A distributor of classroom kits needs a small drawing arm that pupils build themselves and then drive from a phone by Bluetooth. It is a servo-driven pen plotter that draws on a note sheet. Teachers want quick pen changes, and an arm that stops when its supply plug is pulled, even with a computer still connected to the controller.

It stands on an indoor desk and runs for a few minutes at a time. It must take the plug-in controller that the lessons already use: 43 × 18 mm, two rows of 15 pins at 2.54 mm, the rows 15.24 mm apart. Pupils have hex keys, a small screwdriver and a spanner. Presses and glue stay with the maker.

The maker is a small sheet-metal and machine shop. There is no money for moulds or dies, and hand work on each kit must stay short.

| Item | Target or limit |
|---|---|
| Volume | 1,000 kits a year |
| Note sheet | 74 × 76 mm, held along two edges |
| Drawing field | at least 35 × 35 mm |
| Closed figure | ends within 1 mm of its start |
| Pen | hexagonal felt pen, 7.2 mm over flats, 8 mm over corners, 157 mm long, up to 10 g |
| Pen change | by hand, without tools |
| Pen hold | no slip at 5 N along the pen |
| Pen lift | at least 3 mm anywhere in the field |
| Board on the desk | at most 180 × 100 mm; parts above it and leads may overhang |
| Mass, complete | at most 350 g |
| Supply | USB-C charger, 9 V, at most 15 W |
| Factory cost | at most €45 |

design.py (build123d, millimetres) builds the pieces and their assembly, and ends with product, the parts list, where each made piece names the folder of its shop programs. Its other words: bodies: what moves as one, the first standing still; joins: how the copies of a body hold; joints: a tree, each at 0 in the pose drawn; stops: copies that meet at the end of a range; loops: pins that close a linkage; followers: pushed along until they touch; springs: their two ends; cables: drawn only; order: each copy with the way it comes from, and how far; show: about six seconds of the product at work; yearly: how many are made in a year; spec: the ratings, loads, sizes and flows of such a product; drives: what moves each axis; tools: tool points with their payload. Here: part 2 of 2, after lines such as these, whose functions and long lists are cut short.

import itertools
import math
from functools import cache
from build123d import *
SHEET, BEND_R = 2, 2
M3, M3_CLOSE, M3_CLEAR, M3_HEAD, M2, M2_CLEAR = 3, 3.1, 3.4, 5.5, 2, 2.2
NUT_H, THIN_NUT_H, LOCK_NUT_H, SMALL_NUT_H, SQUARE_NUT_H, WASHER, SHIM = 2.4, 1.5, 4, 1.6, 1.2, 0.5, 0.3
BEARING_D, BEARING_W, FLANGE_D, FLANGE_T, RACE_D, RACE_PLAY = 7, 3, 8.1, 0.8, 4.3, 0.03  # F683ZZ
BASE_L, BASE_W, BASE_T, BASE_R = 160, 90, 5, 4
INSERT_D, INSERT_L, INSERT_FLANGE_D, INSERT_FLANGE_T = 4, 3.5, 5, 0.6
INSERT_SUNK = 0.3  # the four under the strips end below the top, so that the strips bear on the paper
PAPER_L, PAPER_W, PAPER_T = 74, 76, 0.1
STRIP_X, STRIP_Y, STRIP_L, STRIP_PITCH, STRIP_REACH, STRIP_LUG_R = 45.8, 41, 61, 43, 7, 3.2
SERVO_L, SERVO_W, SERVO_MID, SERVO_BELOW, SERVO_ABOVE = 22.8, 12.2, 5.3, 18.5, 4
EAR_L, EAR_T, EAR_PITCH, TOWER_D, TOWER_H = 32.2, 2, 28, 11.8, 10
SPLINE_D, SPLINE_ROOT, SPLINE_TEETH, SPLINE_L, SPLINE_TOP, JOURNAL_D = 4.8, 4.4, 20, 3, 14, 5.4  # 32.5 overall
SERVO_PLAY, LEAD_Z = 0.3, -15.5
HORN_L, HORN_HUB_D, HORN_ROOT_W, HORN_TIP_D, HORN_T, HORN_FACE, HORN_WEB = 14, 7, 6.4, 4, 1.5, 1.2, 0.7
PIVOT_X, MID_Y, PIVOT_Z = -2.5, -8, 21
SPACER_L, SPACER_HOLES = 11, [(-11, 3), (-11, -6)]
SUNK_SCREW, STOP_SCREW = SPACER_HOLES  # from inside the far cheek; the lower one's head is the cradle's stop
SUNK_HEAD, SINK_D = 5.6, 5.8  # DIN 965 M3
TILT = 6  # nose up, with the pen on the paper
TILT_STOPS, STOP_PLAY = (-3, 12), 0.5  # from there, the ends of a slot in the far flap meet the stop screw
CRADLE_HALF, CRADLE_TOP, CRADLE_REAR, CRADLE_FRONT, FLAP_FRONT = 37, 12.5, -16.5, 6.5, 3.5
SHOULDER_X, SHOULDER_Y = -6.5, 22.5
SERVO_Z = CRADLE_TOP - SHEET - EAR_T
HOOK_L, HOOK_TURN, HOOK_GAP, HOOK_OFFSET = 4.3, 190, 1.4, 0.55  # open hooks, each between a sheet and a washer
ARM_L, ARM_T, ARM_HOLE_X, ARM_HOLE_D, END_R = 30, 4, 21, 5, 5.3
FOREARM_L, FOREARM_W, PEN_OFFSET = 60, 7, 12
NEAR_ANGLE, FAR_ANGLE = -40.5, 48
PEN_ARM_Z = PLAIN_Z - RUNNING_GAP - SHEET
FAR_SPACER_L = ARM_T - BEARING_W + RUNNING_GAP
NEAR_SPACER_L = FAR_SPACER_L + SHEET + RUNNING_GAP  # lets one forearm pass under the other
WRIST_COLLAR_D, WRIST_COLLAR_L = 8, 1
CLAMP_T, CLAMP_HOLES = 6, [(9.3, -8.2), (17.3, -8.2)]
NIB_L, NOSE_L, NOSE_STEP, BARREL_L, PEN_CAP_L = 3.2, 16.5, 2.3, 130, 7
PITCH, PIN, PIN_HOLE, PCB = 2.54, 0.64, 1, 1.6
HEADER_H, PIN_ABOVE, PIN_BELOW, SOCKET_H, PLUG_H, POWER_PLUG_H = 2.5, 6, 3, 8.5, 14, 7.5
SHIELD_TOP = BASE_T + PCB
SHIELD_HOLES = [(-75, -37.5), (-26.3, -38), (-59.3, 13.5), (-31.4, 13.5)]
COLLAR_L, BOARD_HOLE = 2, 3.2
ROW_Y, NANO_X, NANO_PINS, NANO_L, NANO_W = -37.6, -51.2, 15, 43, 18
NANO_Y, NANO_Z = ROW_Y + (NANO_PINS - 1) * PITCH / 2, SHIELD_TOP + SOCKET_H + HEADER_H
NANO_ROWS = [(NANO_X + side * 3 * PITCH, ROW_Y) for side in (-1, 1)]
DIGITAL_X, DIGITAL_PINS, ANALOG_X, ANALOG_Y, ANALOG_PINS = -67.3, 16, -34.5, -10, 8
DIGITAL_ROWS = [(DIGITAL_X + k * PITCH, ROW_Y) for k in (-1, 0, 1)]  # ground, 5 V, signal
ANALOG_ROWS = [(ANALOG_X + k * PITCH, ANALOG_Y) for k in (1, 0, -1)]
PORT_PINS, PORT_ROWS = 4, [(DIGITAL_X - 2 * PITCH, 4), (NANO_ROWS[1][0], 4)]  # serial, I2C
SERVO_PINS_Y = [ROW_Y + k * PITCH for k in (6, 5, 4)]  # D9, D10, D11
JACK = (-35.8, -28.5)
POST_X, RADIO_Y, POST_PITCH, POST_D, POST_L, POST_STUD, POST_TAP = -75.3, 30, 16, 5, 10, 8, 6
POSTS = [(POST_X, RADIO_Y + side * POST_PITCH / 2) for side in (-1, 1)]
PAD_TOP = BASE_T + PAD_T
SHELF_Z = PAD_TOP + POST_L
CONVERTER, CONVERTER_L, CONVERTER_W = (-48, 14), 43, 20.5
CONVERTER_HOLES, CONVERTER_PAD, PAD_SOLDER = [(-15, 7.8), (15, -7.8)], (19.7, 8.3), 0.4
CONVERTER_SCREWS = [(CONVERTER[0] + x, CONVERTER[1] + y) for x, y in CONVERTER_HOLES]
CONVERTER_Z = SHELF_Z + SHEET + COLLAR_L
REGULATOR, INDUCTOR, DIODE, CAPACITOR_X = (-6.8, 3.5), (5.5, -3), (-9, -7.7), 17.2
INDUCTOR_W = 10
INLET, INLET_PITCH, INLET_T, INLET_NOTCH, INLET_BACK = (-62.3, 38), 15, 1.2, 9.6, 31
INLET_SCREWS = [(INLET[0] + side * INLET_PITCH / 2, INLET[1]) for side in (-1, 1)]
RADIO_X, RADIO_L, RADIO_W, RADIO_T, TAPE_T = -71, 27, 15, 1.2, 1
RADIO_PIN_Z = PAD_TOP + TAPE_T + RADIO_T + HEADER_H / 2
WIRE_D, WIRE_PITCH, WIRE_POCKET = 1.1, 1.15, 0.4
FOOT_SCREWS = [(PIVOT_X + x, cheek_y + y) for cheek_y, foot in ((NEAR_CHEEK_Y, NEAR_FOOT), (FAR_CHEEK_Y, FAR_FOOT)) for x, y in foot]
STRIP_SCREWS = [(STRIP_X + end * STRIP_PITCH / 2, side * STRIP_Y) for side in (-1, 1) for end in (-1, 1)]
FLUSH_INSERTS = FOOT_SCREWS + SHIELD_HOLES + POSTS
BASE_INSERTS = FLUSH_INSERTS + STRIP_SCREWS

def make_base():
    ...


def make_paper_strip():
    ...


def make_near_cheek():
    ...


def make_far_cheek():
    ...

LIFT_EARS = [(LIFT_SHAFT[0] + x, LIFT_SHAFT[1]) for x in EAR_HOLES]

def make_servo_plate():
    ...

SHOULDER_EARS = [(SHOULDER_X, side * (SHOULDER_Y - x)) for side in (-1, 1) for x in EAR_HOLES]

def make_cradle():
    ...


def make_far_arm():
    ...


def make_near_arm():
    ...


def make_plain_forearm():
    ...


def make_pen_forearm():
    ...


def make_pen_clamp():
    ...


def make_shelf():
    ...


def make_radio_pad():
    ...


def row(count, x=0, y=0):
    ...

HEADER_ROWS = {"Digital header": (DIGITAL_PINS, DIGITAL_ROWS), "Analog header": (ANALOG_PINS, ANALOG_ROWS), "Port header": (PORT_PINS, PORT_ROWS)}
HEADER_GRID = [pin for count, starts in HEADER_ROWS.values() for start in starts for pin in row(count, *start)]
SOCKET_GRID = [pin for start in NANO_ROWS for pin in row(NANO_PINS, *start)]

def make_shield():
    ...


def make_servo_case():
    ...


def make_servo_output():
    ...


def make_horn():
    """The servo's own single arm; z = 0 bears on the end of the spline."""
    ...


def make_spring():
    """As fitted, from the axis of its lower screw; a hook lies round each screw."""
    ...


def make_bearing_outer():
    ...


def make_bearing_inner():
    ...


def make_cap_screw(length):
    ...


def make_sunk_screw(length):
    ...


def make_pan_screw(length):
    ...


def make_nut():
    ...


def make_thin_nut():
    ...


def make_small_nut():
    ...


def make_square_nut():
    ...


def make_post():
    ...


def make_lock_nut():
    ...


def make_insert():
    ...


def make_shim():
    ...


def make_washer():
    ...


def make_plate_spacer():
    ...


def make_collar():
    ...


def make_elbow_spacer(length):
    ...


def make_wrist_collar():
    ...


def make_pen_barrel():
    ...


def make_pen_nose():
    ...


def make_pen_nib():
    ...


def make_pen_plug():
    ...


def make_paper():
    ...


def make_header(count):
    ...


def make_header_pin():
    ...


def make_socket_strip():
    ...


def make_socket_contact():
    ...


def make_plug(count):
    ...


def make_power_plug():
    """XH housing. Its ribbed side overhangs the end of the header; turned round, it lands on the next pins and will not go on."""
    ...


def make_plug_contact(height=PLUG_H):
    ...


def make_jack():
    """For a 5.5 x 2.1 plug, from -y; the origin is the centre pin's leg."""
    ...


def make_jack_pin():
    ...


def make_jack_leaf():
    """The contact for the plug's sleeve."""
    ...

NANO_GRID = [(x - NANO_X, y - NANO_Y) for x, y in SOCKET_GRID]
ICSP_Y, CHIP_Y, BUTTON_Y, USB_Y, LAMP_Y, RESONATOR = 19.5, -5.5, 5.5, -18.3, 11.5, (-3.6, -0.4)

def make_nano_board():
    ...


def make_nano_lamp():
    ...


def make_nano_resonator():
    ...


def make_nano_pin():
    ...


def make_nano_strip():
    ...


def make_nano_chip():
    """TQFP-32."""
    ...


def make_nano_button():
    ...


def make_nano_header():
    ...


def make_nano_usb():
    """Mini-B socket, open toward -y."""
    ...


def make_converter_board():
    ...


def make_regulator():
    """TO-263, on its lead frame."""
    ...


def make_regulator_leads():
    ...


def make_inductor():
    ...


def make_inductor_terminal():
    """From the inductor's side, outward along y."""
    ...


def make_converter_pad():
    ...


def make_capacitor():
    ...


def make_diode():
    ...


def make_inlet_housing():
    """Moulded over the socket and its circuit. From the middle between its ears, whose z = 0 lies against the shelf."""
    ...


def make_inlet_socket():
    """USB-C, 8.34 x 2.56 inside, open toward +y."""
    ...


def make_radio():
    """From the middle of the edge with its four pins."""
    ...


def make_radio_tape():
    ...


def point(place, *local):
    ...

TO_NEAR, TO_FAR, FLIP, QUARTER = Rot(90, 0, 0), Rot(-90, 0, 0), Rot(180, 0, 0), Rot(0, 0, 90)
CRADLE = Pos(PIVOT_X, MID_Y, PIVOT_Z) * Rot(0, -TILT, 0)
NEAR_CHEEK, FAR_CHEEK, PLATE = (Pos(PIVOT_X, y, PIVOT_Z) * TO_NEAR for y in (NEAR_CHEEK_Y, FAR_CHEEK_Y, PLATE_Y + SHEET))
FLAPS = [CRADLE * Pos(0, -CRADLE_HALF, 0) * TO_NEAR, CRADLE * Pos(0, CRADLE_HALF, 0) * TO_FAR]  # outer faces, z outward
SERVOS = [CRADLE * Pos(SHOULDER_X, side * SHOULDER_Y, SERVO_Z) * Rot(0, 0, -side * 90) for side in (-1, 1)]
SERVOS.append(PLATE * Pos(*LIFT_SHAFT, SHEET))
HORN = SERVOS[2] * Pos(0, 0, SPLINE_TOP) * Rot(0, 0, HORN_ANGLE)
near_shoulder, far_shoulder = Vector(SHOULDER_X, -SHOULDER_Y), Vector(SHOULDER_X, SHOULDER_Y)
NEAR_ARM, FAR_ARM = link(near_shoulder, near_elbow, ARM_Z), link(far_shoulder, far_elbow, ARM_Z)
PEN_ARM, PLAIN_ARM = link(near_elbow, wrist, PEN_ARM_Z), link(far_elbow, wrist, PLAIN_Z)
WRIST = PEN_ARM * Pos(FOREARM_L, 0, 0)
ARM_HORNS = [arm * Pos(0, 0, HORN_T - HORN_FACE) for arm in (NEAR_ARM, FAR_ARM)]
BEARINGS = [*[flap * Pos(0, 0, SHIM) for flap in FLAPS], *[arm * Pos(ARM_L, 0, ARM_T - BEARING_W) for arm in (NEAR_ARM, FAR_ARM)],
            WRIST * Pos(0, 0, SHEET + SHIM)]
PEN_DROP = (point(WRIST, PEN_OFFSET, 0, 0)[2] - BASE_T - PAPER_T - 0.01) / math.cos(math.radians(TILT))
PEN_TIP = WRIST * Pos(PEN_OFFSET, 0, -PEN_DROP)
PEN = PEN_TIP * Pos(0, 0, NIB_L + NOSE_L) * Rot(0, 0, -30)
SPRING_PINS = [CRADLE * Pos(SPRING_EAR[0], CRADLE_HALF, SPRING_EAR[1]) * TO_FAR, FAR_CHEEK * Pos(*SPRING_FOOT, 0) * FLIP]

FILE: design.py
upper_hook = Vector(point(SPRING_PINS[0], 0, 0, HOOK_OFFSET))
lower_hook = Vector(point(SPRING_PINS[1], 0, 0, HOOK_GAP - HOOK_OFFSET))
pull = upper_hook - lower_hook
SPRING, SPRING_SPAN = Location(Plane(lower_hook, Vector(0, 1, 0).cross(pull), pull)), pull.length

NANO = Pos(NANO_X, NANO_Y, NANO_Z)
BUCK = Pos(*CONVERTER, CONVERTER_Z)
PLUG_Z = SHIELD_TOP + HEADER_H
SERVO_PLUGS = [Pos(DIGITAL_ROWS[2][0], y, PLUG_Z) * QUARTER for y in SERVO_PINS_Y]
POWER_PLUG = Pos(*DIGITAL_ROWS[1], PLUG_Z) * QUARTER
RIBBON_PLUGS = [Pos(*PORT_ROWS[0], PLUG_Z), Pos(RADIO_X, RADIO_Y - 1.5 * PITCH, RADIO_PIN_Z) * Rot(0, -90, 0)]

if __name__ == "__main__":
    assembly = Compound(children=[
        Location() * make_base(),  # Base-1
        *[Pos(x, y, BASE_T) * make_insert() for x, y in FLUSH_INSERTS],  # Insert
        *[Pos(x, y, BASE_T - INSERT_SUNK) * make_insert() for x, y in STRIP_SCREWS],  # Insert
        Pos(BASE_L / 2 - PAPER_L / 2, 0, BASE_T) * make_paper(),  # Paper-1
        *[Pos(STRIP_X, side * STRIP_Y, BASE_T + PAPER_T) * Rot(0, 0, 90 + side * 90) * make_paper_strip() for side in (-1, 1)],  # Paper strip
        *[Pos(x, y, BASE_T + PAPER_T + SHEET) * make_cap_screw(6) for x, y in STRIP_SCREWS],  # Strip screw
        NEAR_CHEEK * make_near_cheek(),  # Near cheek-1
        FAR_CHEEK * make_far_cheek(),  # Far cheek-1
        *[Pos(x, y, BASE_T + SHEET) * make_cap_screw(6) for x, y in FOOT_SCREWS],  # Foot screw
        PLATE * make_servo_plate(),  # Servo plate-1
        *[PLATE * Pos(x, y, SHEET) * make_plate_spacer() for x, y in SPACER_HOLES],  # Plate spacer
        FAR_CHEEK * Pos(*SUNK_SCREW, SHEET - (SINK_D - SUNK_HEAD) / 2) * make_sunk_screw(6),  # Spacer screw-1
        FAR_CHEEK * Pos(*STOP_SCREW, SHEET) * make_cap_screw(6),  # Stop screw-1
        *[PLATE * Pos(x, y, 0) * FLIP * make_cap_screw(8) for x, y in SPACER_HOLES],  # Plate screw
        CRADLE * make_cradle(),  # Cradle-1
        *[place * make_servo_case() for place in SERVOS],  # Servo case
        *[place * Pos(0, 0, -SPLINE_TOP) * make_servo_output() for place in (*ARM_HORNS, HORN)],  # Servo output
        *[CRADLE * Pos(x, y, CRADLE_TOP) * make_pan_screw(6) for x, y in SHOULDER_EARS],  # Ear screw
        *[PLATE * Pos(x, y, 0) * FLIP * make_pan_screw(6) for x, y in LIFT_EARS],  # Ear screw
        *[CRADLE * Pos(x, y, SERVO_Z) * FLIP * make_square_nut() for x, y in SHOULDER_EARS],  # Ear nut
        *[PLATE * Pos(x, y, SHEET + EAR_T) * QUARTER * make_small_nut() for x, y in LIFT_EARS],  # Lift nut
        HORN * make_horn(),  # Lift horn-1
        HORN * Pos(0, 0, HORN_WEB) * make_pan_screw(5),  # Horn screw-1
        *[place * make_horn() for place in ARM_HORNS],  # Arm horn
        *[place * Pos(0, 0, ARM_T) * make_pan_screw(8) for place in (NEAR_ARM, FAR_ARM)],  # Shaft screw
        *[place * make_bearing_outer() for place in BEARINGS],  # Bearing outer ring
        *[place * make_bearing_inner() for place in BEARINGS],  # Bearing inner ring
        *[BEARINGS[k] * Pos(0, 0, -SHIM) * make_shim() for k in (0, 1, 4)],  # Shim
        BEARINGS[4] * Pos(0, 0, BEARING_W) * make_shim(),  # Shim-4
        *[place * Pos(0, 0, BEARING_W) * make_cap_screw(10) for place in BEARINGS[:2]],  # Tilt screw
        *[flap * Pos(0, 0, -SHEET) * FLIP * make_lock_nut() for flap in FLAPS],  # Tilt nut
        SPRING * make_spring(),  # Spring-1
        *[pin * Pos(0, 0, HOOK_GAP) * make_washer() for pin in SPRING_PINS],  # Spring washer
        *[pin * Pos(0, 0, HOOK_GAP + WASHER) * make_cap_screw(6) for pin in SPRING_PINS],  # Spring screw
        *[pin * Pos(0, 0, -SHEET) * FLIP * make_nut() for pin in SPRING_PINS],  # Spring nut
        NEAR_ARM * make_near_arm(),  # Near arm-1
        FAR_ARM * make_far_arm(),  # Far arm-1
        PEN_ARM * make_pen_forearm(),  # Pen forearm-1
        PLAIN_ARM * make_plain_forearm(),  # Plain forearm-1
        PEN_ARM * Pos(0, 0, SHEET) * make_elbow_spacer(NEAR_SPACER_L),  # Elbow spacer-1
        PLAIN_ARM * Pos(0, 0, SHEET) * make_elbow_spacer(FAR_SPACER_L),  # Short elbow spacer-1
        BEARINGS[4] * Pos(0, 0, BEARING_W + SHIM) * make_wrist_collar(),  # Wrist collar-1
        BEARINGS[2] * Pos(0, 0, BEARING_W) * make_cap_screw(12),  # Long link screw-1
        BEARINGS[3] * Pos(0, 0, BEARING_W) * make_cap_screw(8),  # Link screw-1
        BEARINGS[4] * Pos(0, 0, BEARING_W + SHIM + WRIST_COLLAR_L) * make_cap_screw(10),  # Wrist screw-1
        *[place * FLIP * make_nut() for place in (PEN_ARM, WRIST)],  # Long link nut
        PLAIN_ARM * FLIP * make_thin_nut(),  # Link nut-1
        WRIST * Pos(0, 0, -CLAMP_T) * make_pen_clamp(),  # Pen clamp-1
        *[WRIST * Pos(x, y, SHEET) * make_cap_screw(8) for x, y in CLAMP_HOLES],  # Clamp screw
        PEN * make_pen_barrel(),  # Pen barrel-1
        PEN * make_pen_nose(),  # Pen nose-1
        PEN_TIP * make_pen_nib(),  # Pen nib-1
        PEN * Pos(0, 0, BARREL_L) * make_pen_plug(),  # Pen plug-1
        Pos(0, 0, BASE_T) * make_shield(),  # Shield-1
        *[Pos(x, y, SHIELD_TOP) * make_collar() for x, y in SHIELD_HOLES],  # Collar
        *[Pos(x, y, SHELF_Z + SHEET) * make_collar() for x, y in CONVERTER_SCREWS],  # Collar
        *[Pos(x, y, SHIELD_TOP + COLLAR_L) * make_cap_screw(8) for x, y in SHIELD_HOLES],  # Board screw
        *[Pos(x, y, CONVERTER_Z + PCB) * make_cap_screw(8) for x, y in CONVERTER_SCREWS],  # Board screw
        *[Pos(x, y, SHELF_Z) * FLIP * make_nut() for x, y in CONVERTER_SCREWS],  # Converter nut
        *[Pos(x, y, SHIELD_TOP) * make_header(DIGITAL_PINS) for x, y in DIGITAL_ROWS],  # Digital header
        *[Pos(x, y, SHIELD_TOP) * make_header(ANALOG_PINS) for x, y in ANALOG_ROWS],  # Analog header
        *[Pos(x, y, SHIELD_TOP) * make_header(PORT_PINS) for x, y in PORT_ROWS],  # Port header
        *[Pos(x, y, SHIELD_TOP) * make_header_pin() for x, y in HEADER_GRID],  # Header pin
        *[Pos(x, y, SHIELD_TOP) * make_socket_strip() for x, y in NANO_ROWS],  # Socket strip
        *[Pos(x, y, SHIELD_TOP) * make_socket_contact() for x, y in SOCKET_GRID],  # Socket contact
        Pos(*JACK, SHIELD_TOP) * make_jack(),  # Barrel jack-1
        Pos(*JACK, SHIELD_TOP) * make_jack_pin(),  # Jack pin-1
        Pos(*JACK, SHIELD_TOP) * make_jack_leaf(),  # Jack leaf-1
        NANO * make_nano_board(),  # Nano board-1
        *[NANO * Pos(x, y, 0) * make_nano_pin() for x, y in NANO_GRID],  # Nano pin
        *[Pos(x, NANO_Y, NANO_Z) * make_nano_strip() for x, _ in NANO_ROWS],  # Nano strip
        NANO * Pos(0, CHIP_Y, PCB) * Rot(0, 0, 45) * make_nano_chip(),  # Nano chip-1
        NANO * Pos(0, BUTTON_Y, PCB) * make_nano_button(),  # Nano button-1
        NANO * Pos(0, ICSP_Y, PCB) * make_nano_header(),  # Nano header-1
        NANO * Pos(0, USB_Y, PCB) * make_nano_usb(),  # Nano USB socket-1
        *[NANO * Pos(0, LAMP_Y, PCB) * spot * make_nano_lamp() for spot in GridLocations(2, 0, 4, 1)],  # Nano lamp
        NANO * Pos(*RESONATOR, PCB) * Rot(0, 0, 45) * make_nano_resonator(),  # Nano resonator-1
        *[plug * make_plug(3) for plug in SERVO_PLUGS],  # Servo plug
        *[plug * Pos(x, y) * make_plug_contact() for plug in SERVO_PLUGS for x, y in row(3)],  # Servo contact
        POWER_PLUG * make_power_plug(),  # Power plug-1
        *[POWER_PLUG * Pos(x, y) * make_plug_contact(POWER_PLUG_H) for x, y in row(2)],  # Power contact
        *[plug * make_plug(PORT_PINS) for plug in RIBBON_PLUGS],  # Ribbon plug
        *[plug * Pos(x, y) * make_plug_contact() for plug in RIBBON_PLUGS for x, y in row(PORT_PINS)],  # Ribbon contact
        Pos(0, 0, BASE_T) * make_radio_pad(),  # Radio pad-1
        Pos(RADIO_X + 12, RADIO_Y, PAD_TOP) * make_radio_tape(),  # Radio tape-1
        Pos(RADIO_X, RADIO_Y, PAD_TOP + TAPE_T) * make_radio(),  # Radio-1
        *[Pos(x, y, PAD_TOP) * make_post() for x, y in POSTS],  # Post
        Pos(0, 0, SHELF_Z) * make_shelf(),  # Shelf-1
        *[Pos(x, y, SHELF_Z + SHEET) * make_cap_screw(6) for x, y in POSTS],  # Shelf screw
        Pos(*INLET, SHELF_Z) * make_inlet_housing(),  # Inlet housing-1
        Pos(*INLET, SHELF_Z) * make_inlet_socket(),  # Inlet socket-1
        *[Pos(x, y, SHELF_Z + SHEET) * make_pan_screw(6) for x, y in INLET_SCREWS],  # Inlet screw
        *[Pos(x, y, SHELF_Z - INLET_T) * FLIP * QUARTER * make_small_nut() for x, y in INLET_SCREWS],  # Inlet nut
        BUCK * make_converter_board(),  # Converter board-1
        BUCK * Pos(*REGULATOR, PCB) * make_regulator(),  # Converter regulator-1
        BUCK * Pos(*REGULATOR, PCB) * make_regulator_leads(),  # Converter lead frame-1
        BUCK * Pos(*INDUCTOR, PCB) * make_inductor(),  # Converter inductor-1
        *[BUCK * Pos(*INDUCTOR, PCB) * Rot(0, 0, turn) * Pos(0, INDUCTOR_W / 2) * make_inductor_terminal() for turn in (0, 180)],  # Converter terminal
        *[BUCK * Pos(x * CONVERTER_PAD[0], y * CONVERTER_PAD[1], PCB) * make_converter_pad() for x in (-1, 1) for y in (-1, 1)],  # Converter pad
        *[BUCK * Pos(side * CAPACITOR_X, 0, PCB) * make_capacitor() for side in (-1, 1)],  # Converter capacitor
        BUCK * Pos(*DIODE, PCB) * make_diode(),  # Converter diode-1
    ])


# ---------------------------------------------------------------- the product

def copies(name, *numbers):
    return [f"{name}-{n}" for n in numbers]


def with_pins(name, bodies):
    """Each (body, count) with its metal parts, which are numbered straight through."""
    numbers = itertools.count(1)
    return [[body, *copies(name, *itertools.islice(numbers, count))] for body, count in bodies]


def pin_under(plug):
    return f"Header pin-{1 + min(range(len(HEADER_GRID)), key=lambda k: math.dist(HEADER_GRID[k], point(plug, 0, 0, 0)[:2]))}"


def made(folder, material, finish):
    return {"folder": folder, "material": material, "finish": finish}


def bought(name, finish, material, grams, **more):
    return {"bought": name, "finish": finish, "material": material, "grams": grams, **more}


def black(standard):
    return {"bought": standard, "finish": "blackened steel"}


def thread(d, pitch, top, bottom, male=False):
    return {"male": male, "d": d, "pitch": pitch, "from": [0, 0, top], "to": [0, 0, bottom]}


def put(names, way=None, travel=30):
    names = [names] if isinstance(names, str) else names
    return {"put": names, "from": list(way), "travel": travel} if way else {"put": names}


def group(name, *steps):
    return {"group": name, "steps": list(steps)}


def hinge(name, on, moves, place, axis, **more):
    return {"name": name, "type": "hinge", "on": on, "moves": moves, "at": point(place, 0, 0, 0), "axis": axis, **more}


def stop(at, across=None, heading=None, on="frame"):
    return {"on": on, "at": Vector(at), "across": across, "heading": heading}


def lead(colours, *way):
    """Wires side by side; a stop of the way may set their heading, and the step across from wire to wire."""
    way = [spot if isinstance(spot, dict) else stop(spot) for spot in way]
    legs = [(b["at"] - a["at"]).normalized() for a, b in zip(way, way[1:])]
    wires, step = [{"d": WIRE_D, "finish": f"{colour} plastic", "through": []} for colour in colours], Vector(1, 1, 1)
    for spot, before, after in zip(way, legs[:1] + legs, legs + legs[-1:]):
        heading = Vector(spot["heading"] or before + after).normalized()
        step = Vector(spot["across"] or (step - heading * step.dot(heading)).normalized() * WIRE_PITCH)
        for k, wire in enumerate(wires):
            wire["through"].append([spot["on"], tuple(spot["at"] + step * (k - (len(wires) - 1) / 2)), tuple(heading)])
    return wires


ABOVE, BELOW, NEAR, FAR, FRONT, REAR = (0, 0, 1), (0, 0, -1), (0, -1, 0), (0, 1, 0), (1, 0, 0), (-1, 0, 0)
NORMAL = tuple(Vector(ABOVE).rotate(Axis.Y, -TILT))
UNDER = tuple(-Vector(NORMAL))
SERVO_WIRES, RIBBON, RED, BLACK = ("#5a2a1a", "#d02820", "#f09020"), ("#2f6fc0", "#3fb890", "#e8d860", "#f09858"), ["#c02028"], ["#18181a"]
STACKED = (0, 0, WIRE_PITCH)
PLUG_TOP, POWER_PLUG_TOP = (PLUG_Z + height - WIRE_POCKET for height in (PLUG_H, POWER_PLUG_H))
GROMMET = (SERVO_MID - SERVO_L / 2 - 0.5, 0, LEAD_Z)
REAR_LOOPS = [[(-86, 12, 18.5), (-92, 4, 22), (-91, -7, 28.5), (-83, -15, 33.5), (-73, -20, 33)],
              [(-86, 14.8, 20), (-93, 9, 24), (-95.5, -1, 28.5), (-90, -13, 35), (-81, -19, 37.5), (-71, -23.5, 33.5)],
              [(-86, 17, 20.5), (-94, 11.5, 24.5), (-98, 0, 28.5), (-92, -14.5, 36.5), (-81, -21.5, 39), (-71, -26, 34.5)]]


def rear_loop(k):
    """Servo lead k: out under the shelf, round behind the shield and down into its plug."""
    y = 14.2 + 1.4 * k
    return [stop((-64, y, 15.5), STACKED, REAR), stop((-77, y, 16.5)), *REAR_LOOPS[k],
            stop((DIGITAL_X, SERVO_PINS_Y[k], PLUG_TOP), (PITCH, 0, 0), BELOW)]


def shoulder_lead(k):
    """It leaves the servo's outer end and turns to the rear, on edge inside the cradle's flap."""
    side = 2 * k - 1
    return [stop(point(SERVOS[k], *GROMMET), (side * WIRE_PITCH, 0, 0), (0, side, 0), "cradle"),
            stop(point(CRADLE, SHOULDER_X - 6, side * 33.4, -5), STACKED, REAR, "cradle")]


def inlet_lead(side):
    """It leaves the back of the housing."""
    return stop((INLET[0] + 2.5 * side, INLET[1] - 9.5, SHELF_Z - 1.6), heading=NEAR)


def converter_pad(x_side, y_side, z, heading):
    return stop(point(BUCK, x_side * CONVERTER_PAD[0], y_side * CONVERTER_PAD[1], z), heading=heading)


PEN_UP, SUN_R = {"lift": 42}, 10
HORN_IDLE, HORN_RATIO = 18.2, 2.9  # degrees until the horn meets the tail, and then for a degree of tilt
HOME = point(CRADLE.inverse() * PEN_TIP, 0, 0, 0)[:2]


def shoulders(x, y):
    def swing(shoulder, target, reach, side):
        line = target - shoulder
        spread = math.acos((ARM_L ** 2 + line.length ** 2 - reach ** 2) / (2 * ARM_L * line.length))
        return math.degrees(math.atan2(line.Y, line.X) + side * spread)

    near = swing(near_shoulder, Vector(x, y), FOREARM_L + PEN_OFFSET, -1)
    elbow = near_shoulder + Vector(ARM_L, 0).rotate(Axis.Z, near)
    far = swing(far_shoulder, elbow + (Vector(x, y) - elbow).normalized() * FOREARM_L, FOREARM_L, 1)
    return {"near shoulder": round(near - NEAR_ANGLE, 2), "far shoulder": round(far - FAR_ANGLE, 2)}


def draw(x, y, seconds):
    depth = PEN_DROP - PEN_ARM_Z
    tilt = math.degrees(math.atan2(depth, x) - math.asin((PIVOT_Z - BASE_T - PAPER_T) / math.hypot(x, depth))) - TILT
    return {"move": {"lift": round(HORN_IDLE + HORN_RATIO * tilt, 1), **shoulders(x, y)}, "seconds": seconds, "steady": True}


def pen_up(x, y, seconds):
    return {"move": {**PEN_UP, **shoulders(x, y)}, "seconds": seconds}


def sun(turn, radius=SUN_R):
    return HOME[0] - SUN_R + radius * math.cos(math.radians(turn)), HOME[1] + radius * math.sin(math.radians(turn))


def ray(turn):
    inner, outer = sun(turn, SUN_R + 3), sun(turn, SUN_R + 8)
    return [{"move": PEN_UP, "seconds": 0.1}, pen_up(*inner, 0.25), draw(*inner, 0.1), draw(*outer, 0.15)]


NANO_NAME, BUCK_NAME = "Arduino Nano V3 controller, ATmega328P 5 V", "LM2596 step-down module, 5 V 3 A"
SERVO_NAME, BEARING_NAME = "MG90S micro servo 4.8-6 V, 0.18 N m, with lead", "flanged ball bearing F683ZZ 3x7x3"
PEN_NAME, INLET_NAME = "hexagonal felt pen 8 x 157", "USB-C power inlet, moulded, with ears and leads, PD 9 V 2 A"
HEADER_NAME, SOCKET_NAME = "pin header 2.54, snapped to length, 3 A a pin", "socket strip 1x15, 2.54, 3 A a pin"
HORN_NAME, JACK_NAME = "single-arm servo horn, 20 teeth", "barrel jack DC-005 5.5x2.1, 12 V 3 A"
AL_SHEET, AL_PLATE, YELLOW, BLUE = "aluminium 5052-H32", "aluminium 6061-T6", "#d6c633 plastic", "#1d4f7c plastic"
NANO_PARTS = ["Nano board-1", "Nano chip-1", "Nano button-1", "Nano header-1", "Nano USB socket-1", *copies("Nano strip", 1, 2),
              "Nano resonator-1", *copies("Nano lamp", 1, 2, 3, 4), *copies("Nano pin", *range(1, 2 * NANO_PINS + 1))]
BUCK_PARTS = ["Converter board-1", "Converter regulator-1", "Converter lead frame-1", "Converter inductor-1", "Converter diode-1",
              *copies("Converter capacitor", 1, 2), *copies("Converter terminal", 1, 2), *copies("Converter pad", 1, 2, 3, 4)]
JACK_PARTS = ["Barrel jack-1", "Jack pin-1", "Jack leaf-1"]
INSERTS = copies("Insert", *range(1, len(BASE_INSERTS) + 1))
PEN_PARTS = ["Pen barrel-1", "Pen nose-1", "Pen nib-1", "Pen plug-1"]
HEADERS = with_pins("Header pin", [(f"{name}-{n + 1}", count) for name, (count, starts) in HEADER_ROWS.items() for n in range(len(starts))])
SOLDERED = [*HEADERS, *with_pins("Socket contact", [(strip, NANO_PINS) for strip in copies("Socket strip", 1, 2)])]
*PLUGGED, RADIO_PLUG = [*with_pins("Servo contact", [(plug, 3) for plug in copies("Servo plug", 1, 2, 3)]),
                        *with_pins("Power contact", [("Power plug-1", 2)]),
                        *with_pins("Ribbon contact", [(plug, PORT_PINS) for plug in copies("Ribbon plug", 1, 2)])]
bearing = lambda n: [f"Bearing outer ring-{n}", f"Bearing inner ring-{n}"]
servo = lambda n: [f"Servo case-{n}", f"Servo output-{n}"]


def pivot(link_copy, n, screw, spacer):
    """A link takes its bearing, screw and spacer, and is then screwed to the link below."""
    return [group(f"pivot {n}", put(link_copy), put(bearing(n), NORMAL), put(screw, NORMAL), put(spacer, UNDER)), put(f"@pivot {n}", NORMAL)]


def spring_post(n):
    return [group(f"spring post {n}", put(f"Spring screw-{n}"), put(f"Spring washer-{n}", NEAR)), put(f"@spring post {n}", FAR),
            put(f"Spring nut-{n}", NEAR, 10)]


def tilt_nut(n, outward):
    """The screw, drawn back flush with the flap, carries cradle and shim while a spanner brings the nut."""
    return {**put(f"Tilt nut-{n}", FRONT), "aside": {f"Tilt screw-{n}": tuple(Vector(outward) * 4.8)}}


product = {
    "name": "Five-bar servo pen plotter",
    "yearly": 1000,
    "pieces": {
        "Base": made("base", "acrylic", "black plastic"),
        "Paper strip": made("paper_strip", AL_SHEET, "aluminium"),
        "Near cheek": made("near_cheek", AL_SHEET, "aluminium"),
        "Far cheek": made("far_cheek", AL_SHEET, "aluminium"),
        "Servo plate": made("servo_plate", AL_SHEET, "aluminium"),
        "Cradle": made("cradle", AL_SHEET, "aluminium"),
        "Near arm": made("near_arm", AL_PLATE, "aluminium"),
        "Far arm": made("far_arm", AL_PLATE, "aluminium"),
        "Pen forearm": made("pen_forearm", AL_SHEET, "aluminium"),
        "Plain forearm": made("plain_forearm", AL_SHEET, "aluminium"),
        "Pen clamp": made("pen_clamp", "acetal (POM)", "black plastic"),
        "Shelf": made("shelf", AL_SHEET, "aluminium"),
        "Radio pad": made("radio_pad", "acrylic", "black plastic"),
        "Shield": made("shield", "FR4", "#17336e plastic"),
        "Spring": bought("extension spring 0.4 x 4.5, free length 18 inside the hooks, 0.2 N/mm", "stainless steel", "stainless steel 304", 0.24),
        "Servo case": bought(SERVO_NAME, "#35322f plastic", "PC", 12.4),
        "Servo output": bought(SERVO_NAME, "aluminium", "aluminium", 1, threads=[thread(M2, 0.4, SPLINE_TOP, SPLINE_TOP - 5)]),
        "Lift horn": bought(HORN_NAME, "black plastic", "PA6", 0.3),

        "Arm horn": bought(HORN_NAME, "black plastic", "PA6", 0.3),
        "Bearing outer ring": bought(BEARING_NAME, "steel", "bearing steel 100Cr6", 0.38),
        "Bearing inner ring": bought(BEARING_NAME, "steel", "bearing steel 100Cr6", 0.15),
        "Insert": bought("flanged knurled brass insert M3, body 4 x 3.5, flange 5 x 0.6", "brass", "brass", 0.25,
                         threads=[thread(M3, 0.5, 0, -INSERT_L - INSERT_FLANGE_T)]),
        "Strip screw": black("ISO4762 M3x6"),
        "Foot screw": black("ISO4762 M3x6"),
        "Spring screw": black("ISO4762 M3x6"),
        "Shelf screw": black("ISO4762 M3x6"),
        "Link screw": black("ISO4762 M3x8"),
        "Stop screw": black("ISO4762 M3x6"),
        "Wrist screw": black("ISO4762 M3x10"),
        "Clamp screw": black("ISO4762 M3x8"),
        "Board screw": black("ISO4762 M3x8"),
        "Long link screw": black("ISO4762 M3x12"),
        "Tilt screw": black("ISO4762 M3x10"),
        "Plate screw": black("ISO4762 M3x8"),
        "Spacer screw": bought("countersunk screw DIN 965 M3x6", "zinc steel", "steel", 0.35, threads=[thread(M3, 0.5, -1.3, -6, male=True)]),
        "Ear screw": black("ISO7045 M2x6"),
        "Shaft screw": black("ISO7045 M2x8"),  # sold with a locking patch
        "Horn screw": black("ISO7045 M2x5"),  # likewise
        "Inlet screw": black("ISO7045 M2x6"),
        "Ear nut": bought("square nut DIN 562 M2", "zinc steel", "steel", 0.12, threads=[thread(M2, 0.4, SQUARE_NUT_H, 0)]),
        "Lift nut": {"bought": "ISO4032 M2"},
        "Inlet nut": {"bought": "ISO4032 M2"},
        "Long link nut": {"bought": "ISO4032 M3"},  # each link's nut locks its screw in the tapped forearm
        "Link nut": {"bought": "ISO4035 M3"},
        "Spring nut": {"bought": "ISO4032 M3"},
        "Converter nut": {"bought": "ISO4032 M3"},
        "Tilt nut": {"bought": "ISO10511 M3"},
        "Spring washer": {"bought": "ISO7089 M3"},
        "Shim": bought("shim washer 3x5x0.3", "steel", "steel", 0.03),
        "Plate spacer": bought("round standoff M3x6x11, tapped through", "nickel", "brass", 2, threads=[thread(M3, 0.5, SPACER_L, 0)]),
        "Elbow spacer": bought("round spacer 3.1x5x4, black anodised", "black paint", "aluminium", 0.13),
        "Short elbow spacer": bought("round spacer 3.1x5x1.5, black anodised", "black paint", "aluminium", 0.05),
        "Wrist collar": bought("round spacer 3.1x8x1", "aluminium", "aluminium", 0.12),
        "Collar": bought("nylon spacer 3.2x6x2", "black plastic", "PA6", 0.05),
        "Post": bought("round standoff M3x5x10+8, male-female", "blackened steel", "steel", 1.6,
                       threads=[thread(M3, 0.5, POST_L, POST_L - POST_TAP), thread(M3, 0.5, 0, -POST_STUD, male=True)]),
        "Pen barrel": bought(PEN_NAME, "#4a3a9c plastic", "PP", 6),
        "Pen nose": bought(PEN_NAME, "black plastic", "PP", 0.4),
        "Pen nib": bought(PEN_NAME, "#2a2250 plastic", "PET", 0.05),
        "Pen plug": bought(PEN_NAME, "black plastic", "PP", 0.4),
        "Paper": bought("note paper 74 x 76", "#e6e4f2 paint", "card", 0.45, prop=True),
        "Digital header": bought(HEADER_NAME, YELLOW, "PBT-GF30", 0.34),
        "Analog header": bought(HEADER_NAME, YELLOW, "PBT-GF30", 0.17),
        "Port header": bought(HEADER_NAME, YELLOW, "PBT-GF30", 0.09),
        "Header pin": bought(HEADER_NAME, "tin", "brass", 0.04),
        "Socket strip": bought(SOCKET_NAME, "black plastic", "PBT-GF30", 0.7),
        "Socket contact": bought(SOCKET_NAME, "tin", "phosphor bronze", 0.04),
        "Barrel jack": bought(JACK_NAME, "black plastic", "PBT-GF30", 1.2),
        "Jack pin": bought(JACK_NAME, "nickel", "brass", 0.2),
        "Jack leaf": bought(JACK_NAME, "tin", "phosphor bronze", 0.07),
        "Servo plug": bought("servo plug, 3 pins 2.54, 3 A", "black plastic", "PA6", 0.2),
        "Servo contact": bought("servo plug, 3 pins 2.54, 3 A", "tin", "phosphor bronze", 0.07),
        "Ribbon plug": bought("crimp plug, 4 pins 2.54, 3 A", "black plastic", "PA6", 0.25),
        "Ribbon contact": bought("crimp plug, 4 pins 2.54, 3 A", "tin", "phosphor bronze", 0.07),
        "Power plug": bought("polarised crimp plug XH, 2 pins, 3 A", "white plastic", "PA6", 0.13),
        "Power contact": bought("polarised crimp plug XH, 2 pins, 3 A", "tin", "phosphor bronze", 0.06),
        "Nano board": bought(NANO_NAME, BLUE, "FR4", 3.2),
        "Nano pin": bought(NANO_NAME, "tin", "brass", 0.05),
        "Nano strip": bought(NANO_NAME, "black plastic", "PBT-GF30", 0.3),
        "Nano chip": bought(NANO_NAME, "#2b2b2e plastic", "epoxy", 0.15),
        "Nano button": bought(NANO_NAME, "white plastic", "PA6", 0.1),
        "Nano header": bought(NANO_NAME, "#3a3a3e plastic", "PBT-GF30", 0.4),
        "Nano lamp": bought(NANO_NAME, "white plastic", "epoxy", 0.005),
        "Nano resonator": bought(NANO_NAME, "nickel", "steel", 0.02),
        "Nano USB socket": bought(NANO_NAME, "steel", "steel", 0.8),
        "Converter board": bought(BUCK_NAME, BLUE, "FR4", 3.2),
        "Converter regulator": bought(BUCK_NAME, "#2b2b2e plastic", "epoxy", 0.6),
        "Converter lead frame": bought(BUCK_NAME, "tin", "copper", 1.1),
        "Converter inductor": bought(BUCK_NAME, "#3c3c40 plastic", "ferrite", 2),
        "Converter terminal": bought(BUCK_NAME, "tin", "copper", 0.03),
        "Converter pad": bought(BUCK_NAME, "tin", "copper", 0.02),
        "Converter capacitor": bought(BUCK_NAME, "aluminium", "aluminium", 0.5),
        "Converter diode": bought(BUCK_NAME, "#2b2b2e plastic", "epoxy", 0.1),
        "Inlet housing": bought(INLET_NAME, "black plastic", "PA6", 0.8),
        "Inlet socket": bought(INLET_NAME, "steel", "steel", 0.7),
        "Radio": bought("Bluetooth serial module JDY-31 on its carrier, 5 V 10 mA", BLUE, "FR4", 2.5),
        "Radio tape": bought("double-sided foam tape 20 x 13 x 1", "black plastic", "foam", 0.05),
    },
    "bodies": {
        "frame": ["Base-1"],
        "horn": ["Lift horn-1", "Servo output-3", "Horn screw-1"],
        "cradle": ["Cradle-1", *copies("Servo case", 1, 2), *copies("Ear screw", 1, 2, 3, 4), *copies("Ear nut", 1, 2, 3, 4),
                   *copies("Bearing inner ring", 1, 2), *copies("Shim", 1, 2), *copies("Tilt screw", 1, 2), *copies("Tilt nut", 1, 2),
                   "Spring screw-1", "Spring washer-1", "Spring nut-1"],
        "near arm": ["Near arm-1", "Arm horn-1", "Servo output-1", "Shaft screw-1", "Bearing outer ring-3"],
        "far arm": ["Far arm-1", "Arm horn-2", "Servo output-2", "Shaft screw-2", "Bearing outer ring-4"],
        "pen forearm": ["Pen forearm-1", "Elbow spacer-1", "Long link screw-1", *copies("Bearing inner ring", 3, 5),
                        *copies("Shim", 3, 4), "Wrist collar-1", "Wrist screw-1", *copies("Long link nut", 1, 2), "Pen clamp-1",
                        *copies("Clamp screw", 1, 2), *PEN_PARTS],
        "plain forearm": ["Plain forearm-1", "Short elbow spacer-1", "Link screw-1", "Link nut-1", "Bearing inner ring-4", "Bearing outer ring-5"],
    },
    "joins": [
        # The flanges bear the thrust: on top at the elbows and the wrist, outside on both cheeks.
        *[[f"Bearing outer ring-{n}", seat, "press"]
          for n, seat in enumerate(["Near cheek-1", "Far cheek-1", "Near arm-1", "Far arm-1", "Plain forearm-1"], 1)],
        *[[insert, "Base-1", "glue"] for insert in INSERTS],  # epoxy keeps them from turning; the flange takes the pull
        ["Pen barrel-1", "Pen clamp-1", "clamp"],  # the jaw is drawn as cut; the pen springs it open at 10 N/mm
        ["Barrel jack-1", "Shield-1", "solder"],
        *[[pin, "Shield-1", "solder"] for _, *pins in SOLDERED for pin in pins],
        *[[body, pin, "press"] for body, *pins in HEADERS for pin in pins],
        # The contacts are sprung, and pull off their pins by hand
        *[[f"Nano pin-{n}", f"Socket contact-{n}", "press"] for n in range(1, len(SOCKET_GRID) + 1)],
        *[[parts[1], pin_under(plug), "press"] for parts, plug in zip(PLUGGED, [*SERVO_PLUGS, POWER_PLUG, RIBBON_PLUGS[0]])],
        [RADIO_PLUG[1], "Radio-1", "press"],
        ["Radio tape-1", "Radio pad-1", "glue"], ["Radio-1", "Radio tape-1", "glue"],
    ],
    "joints": [
        hinge("lift", "frame", "horn", HORN, FAR, range=[-110, 45]),  # of the servo's 180 degrees, from the shelf to the pen's full lift
        hinge("tilt", "frame", "cradle", CRADLE, NEAR, range=[0, TILT_STOPS[1]]),  # up from the paper; without a pen it rests on the lower stop
        hinge("near shoulder", "cradle", "near arm", NEAR_ARM, NORMAL, range=[-125 - NEAR_ANGLE, 55 - NEAR_ANGLE], after=PEN_UP),
        hinge("far shoulder", "cradle", "far arm", FAR_ARM, NORMAL, range=[-55 - FAR_ANGLE, 125 - FAR_ANGLE], after=PEN_UP),
        hinge("near elbow", "near arm", "pen forearm", BEARINGS[2], NORMAL),
        hinge("far elbow", "far arm", "plain forearm", BEARINGS[3], NORMAL),
    ],
    "stops": [{"joint": "tilt", "at": TILT_STOPS[1], "between": ["Cradle-1", "Stop screw-1"]}],
    "loops": [{"between": ["pen forearm", "plain forearm"], "at": point(BEARINGS[4], 0, 0, 0), "axis": NORMAL}],
    "followers": [{"joint": "tilt", "between": ["Cradle-1", "Lift horn-1"], "toward": -1}],
    "springs": [{"copy": "Spring-1", "from": ["frame", point(SPRING, 0, 0, -M3 / 2)], "to": ["cradle", point(SPRING, 0, 0, SPRING_SPAN + M3 / 2)]}],
    # MG90S: 0.18 N m at stall, a third of it for steady work, and 0.12 s for 60 degrees.
    "drives": [{"joint": joint, "by": servo(n), "rated": 0.06, "peak": 0.18, "speed": 500, "brake": False}
               for n, joint in enumerate(["near shoulder", "far shoulder", "lift"], 1)],
    "tools": [{"on": "Pen clamp-1", "at": point(PEN_TIP, 0, 0, 0), "payload_kg": 0.01}],
    # Rail 9 V, 2 A: a USB-C charger -> inlet -> red and black pair -> converter.
    # Servo rail 5 V, 3 A: converter -> red and black pair -> polarised white plug -> resettable fuse -> MOSFET against reversed
    #   leads -> the digital header's middle row. It feeds three servos (0.3 A each at stall, 0.7 A at worst).
    # Logic rail 4.7 to 5 V, 0.1 A: from the servo rail through a Schottky diode, from the Nano's mini USB, or from the barrel jack
    #   (7 to 12 V) through the Nano's regulator. It feeds the Nano (20 mA), the radio (10 mA) and the other headers;
    #   the diode keeps it from feeding the servos.
    # Rail 3.3 V: the shield's regulator, for add-on sensors.
    # Each servo holds its motor's driver and its potentiometer; its lead (brown 0 V, red 5 V, orange pulse) goes to
    #   D9 (near shoulder), D10 (far shoulder) or D11 (lift). The radio's ribbon (5 V, 0 V, D0, D1) goes to the serial header.
    # There is no brake, switch or stop button: pulling the USB-C plug cuts the drives, whatever else is plugged in.
    "cables": [
        *lead(SERVO_WIRES, *shoulder_lead(0), stop((-20, -35.5, 12.8), STACKED, FAR), (-20, -23, 17),
              (-20.5, -9, 18), stop((-24.5, 6, 14.5), STACKED), stop((-36, 14.2, 14.5), STACKED, REAR), *rear_loop(0)),
        *lead(SERVO_WIRES, *shoulder_lead(1), stop((-25, 23, 12), STACKED), stop((-38, 15.6, 14.5), STACKED, REAR), *rear_loop(1)),
        *lead(SERVO_WIRES, stop(point(SERVOS[2], *GROMMET), STACKED, REAR), (-49.5, 60.5, 23.8), (-53.5, 74, 26.5), (-56.5, 87, 26), (-61.5, 92, 18),
              (-66.5, 84, 10), (-67, 73, 6.5), (-61.5, 58, 10), stop((-51.2, 42, 16), STACKED, NEAR), (-52, 26, 16), *rear_loop(2)),
        *lead(RIBBON, stop((RADIO_X - PLUG_H + WIRE_POCKET, RADIO_Y, RADIO_PIN_Z), (0, -PITCH, 0), REAR), (-94, 27, 11), (-102, 19, 8.5),
              (-104.5, 7, 10.5), (-98, -1.5, 14.5), (-90, -1, 19.5), (-84, 4, 25), stop((-77.2, 7.4, 27.6), (0, 1.6 * WIRE_PITCH, 0), FRONT),
              stop((PORT_ROWS[0][0], PORT_ROWS[0][1] + 1.5 * PITCH, PLUG_TOP), (0, PITCH, 0), BELOW)),
        *lead(RED, inlet_lead(-1), (-67.2, 22, 18.6), (-67.6, 12, 18.4), (-69.9, 7.6, 22.6), (-70.6, 11.5, 27.2), (-70, 17.5, 27.6),
              converter_pad(-1, 1, PCB + PAD_SOLDER, (0.6, 1, -0.6))),
        *lead(BLACK, inlet_lead(1), (-59.5, 20, 18.6), (-61.5, 11, 19.6), converter_pad(-1, -1, 0, (-0.6, -0.4, 1))),
        *lead(RED, converter_pad(1, 1, 0, (0, -0.7, -1)), (-33, 15.5, 19), (-44, 9, 17.5), (-55, 6, 17.5), (-61.2, 0.8, 20.2),
              (-61.2, -12, 21), (-61.2, -27, 22), (-64, -34.5, 21.3), stop((*DIGITAL_ROWS[1], POWER_PLUG_TOP), heading=BELOW)),
        *lead(BLACK, converter_pad(1, -1, 0, (0.6, 0.6, -1)), (-27, 12, 19.5), (-32.5, 17.3, 18), (-44, 10.4, 17.5), (-55.5, 7.3, 17.5),
              (-62.4, 1.3, 20.2), (-62.4, -12, 21), (-62.4, -27, 22), (-66, -34, 21.6), stop((*DIGITAL_ROWS[0], POWER_PLUG_TOP), heading=BELOW)),
    ],
    # Shims, spacers and washers ride on their screws.
    "order": [
        put("Base-1"), put(INSERTS, BELOW), put("Radio pad-1", ABOVE), put(copies("Post", 1, 2), ABOVE), put("Radio tape-1", ABOVE),
        group("radio", put("Radio-1"), put(RADIO_PLUG, REAR)), put("@radio", ABOVE),
        group("near cheek", put("Near cheek-1"), put(bearing(1), NEAR)), put("@near cheek", ABOVE), put(copies("Foot screw", 1, 2), ABOVE),
        put("Tilt screw-1", NEAR), put("Shim-1", FAR, 10),
        group("cradle", put("Cradle-1"), put(servo(1), UNDER), put(servo(2), UNDER), put(copies("Ear screw", 1, 2, 3, 4), NORMAL),
              put(copies("Ear nut", 1, 2, 3, 4), UNDER), put(copies("Arm horn", 1, 2), NORMAL), *spring_post(1)),
        put("@cradle", FAR, 100), tilt_nut(1, NEAR),
        group("far cheek", put("Far cheek-1"), put(bearing(2), FAR), put(["Spacer screw-1", "Stop screw-1"], NEAR),
              put(copies("Plate spacer", 1, 2), FAR), *spring_post(2), put("Tilt screw-2", FAR), put("Shim-2", NEAR, 10)),
        put("@far cheek", FAR, 40), tilt_nut(2, FAR), put(copies("Foot screw", 3, 4), ABOVE),
        put("Spring-1", FRONT),
        group("lift servo", put("Servo plate-1"), put(servo(3), ABOVE), put(copies("Ear screw", 5, 6), FAR), put(copies("Lift nut", 1, 2), NEAR),
              put("Lift horn-1", NEAR), put("Horn screw-1", NEAR)),
        put("@lift servo", FAR, 50), put(copies("Plate screw", 1, 2), FAR),
        group("shield", put("Shield-1"), *[put(parts, ABOVE) for parts in (*SOLDERED, JACK_PARTS)]), put("@shield", ABOVE, 50),
        put(copies("Collar", 1, 2, 3, 4), ABOVE), put(copies("Board screw", 1, 2, 3, 4), ABOVE), put(NANO_PARTS, ABOVE),
        *[put(parts, ABOVE) for parts in PLUGGED],
        group("shelf", put("Shelf-1"), put(["Inlet housing-1", "Inlet socket-1"], BELOW), put(copies("Inlet screw", 1, 2), ABOVE),
              put(copies("Inlet nut", 1, 2), BELOW), put(copies("Collar", 5, 6), ABOVE), put(BUCK_PARTS, ABOVE),
              put(copies("Board screw", 5, 6), ABOVE), put(copies("Converter nut", 1, 2), BELOW)),
        put("@shelf", ABOVE, 40), put(copies("Shelf screw", 1, 2), ABOVE),
        put("Paper-1", FRONT, 80), put(copies("Paper strip", 1, 2), ABOVE), put(copies("Strip screw", 1, 2, 3, 4), ABOVE),
        group("linkage", put("Pen forearm-1"),
              group("wrist screw", put("Wrist screw-1"), put("Wrist collar-1", UNDER), put("Shim-4", UNDER)),
              *pivot("Plain forearm-1", 5, "@wrist screw", "Shim-3"), *pivot("Near arm-1", 3, "Long link screw-1", "Elbow spacer-1"),
              *pivot("Far arm-1", 4, "Link screw-1", "Short elbow spacer-1"), put([*copies("Long link nut", 1, 2), "Link nut-1"], UNDER),
              put("Pen clamp-1", UNDER), put(copies("Clamp screw", 1, 2), NORMAL)),
        put("@linkage", NORMAL), put(copies("Shaft screw", 1, 2), NORMAL), put(PEN_PARTS, NORMAL, 60),
    ],
    "show": [pen_up(*sun(0), 0.4), *[draw(*sun(turn), 0.09) for turn in range(0, 361, 15)],
             *[move for turn in (90, 180, 270) for move in ray(turn)],
             {"move": PEN_UP, "seconds": 0.1}, pen_up(55, -25, 0.4), pen_up(55, 42, 0.7), pen_up(*HOME, 0.4), {"move": {"lift": 0}, "seconds": 0.3}],
    "spec": {"size": [BASE_L, None, 165], "grams": 300, "volts": 9, "watts": 15,
             "work": [{"drive": "lift", "by": "motor", "out": "tilt", "travel": 8, "newtons": 30, "rated": 60}]},
}
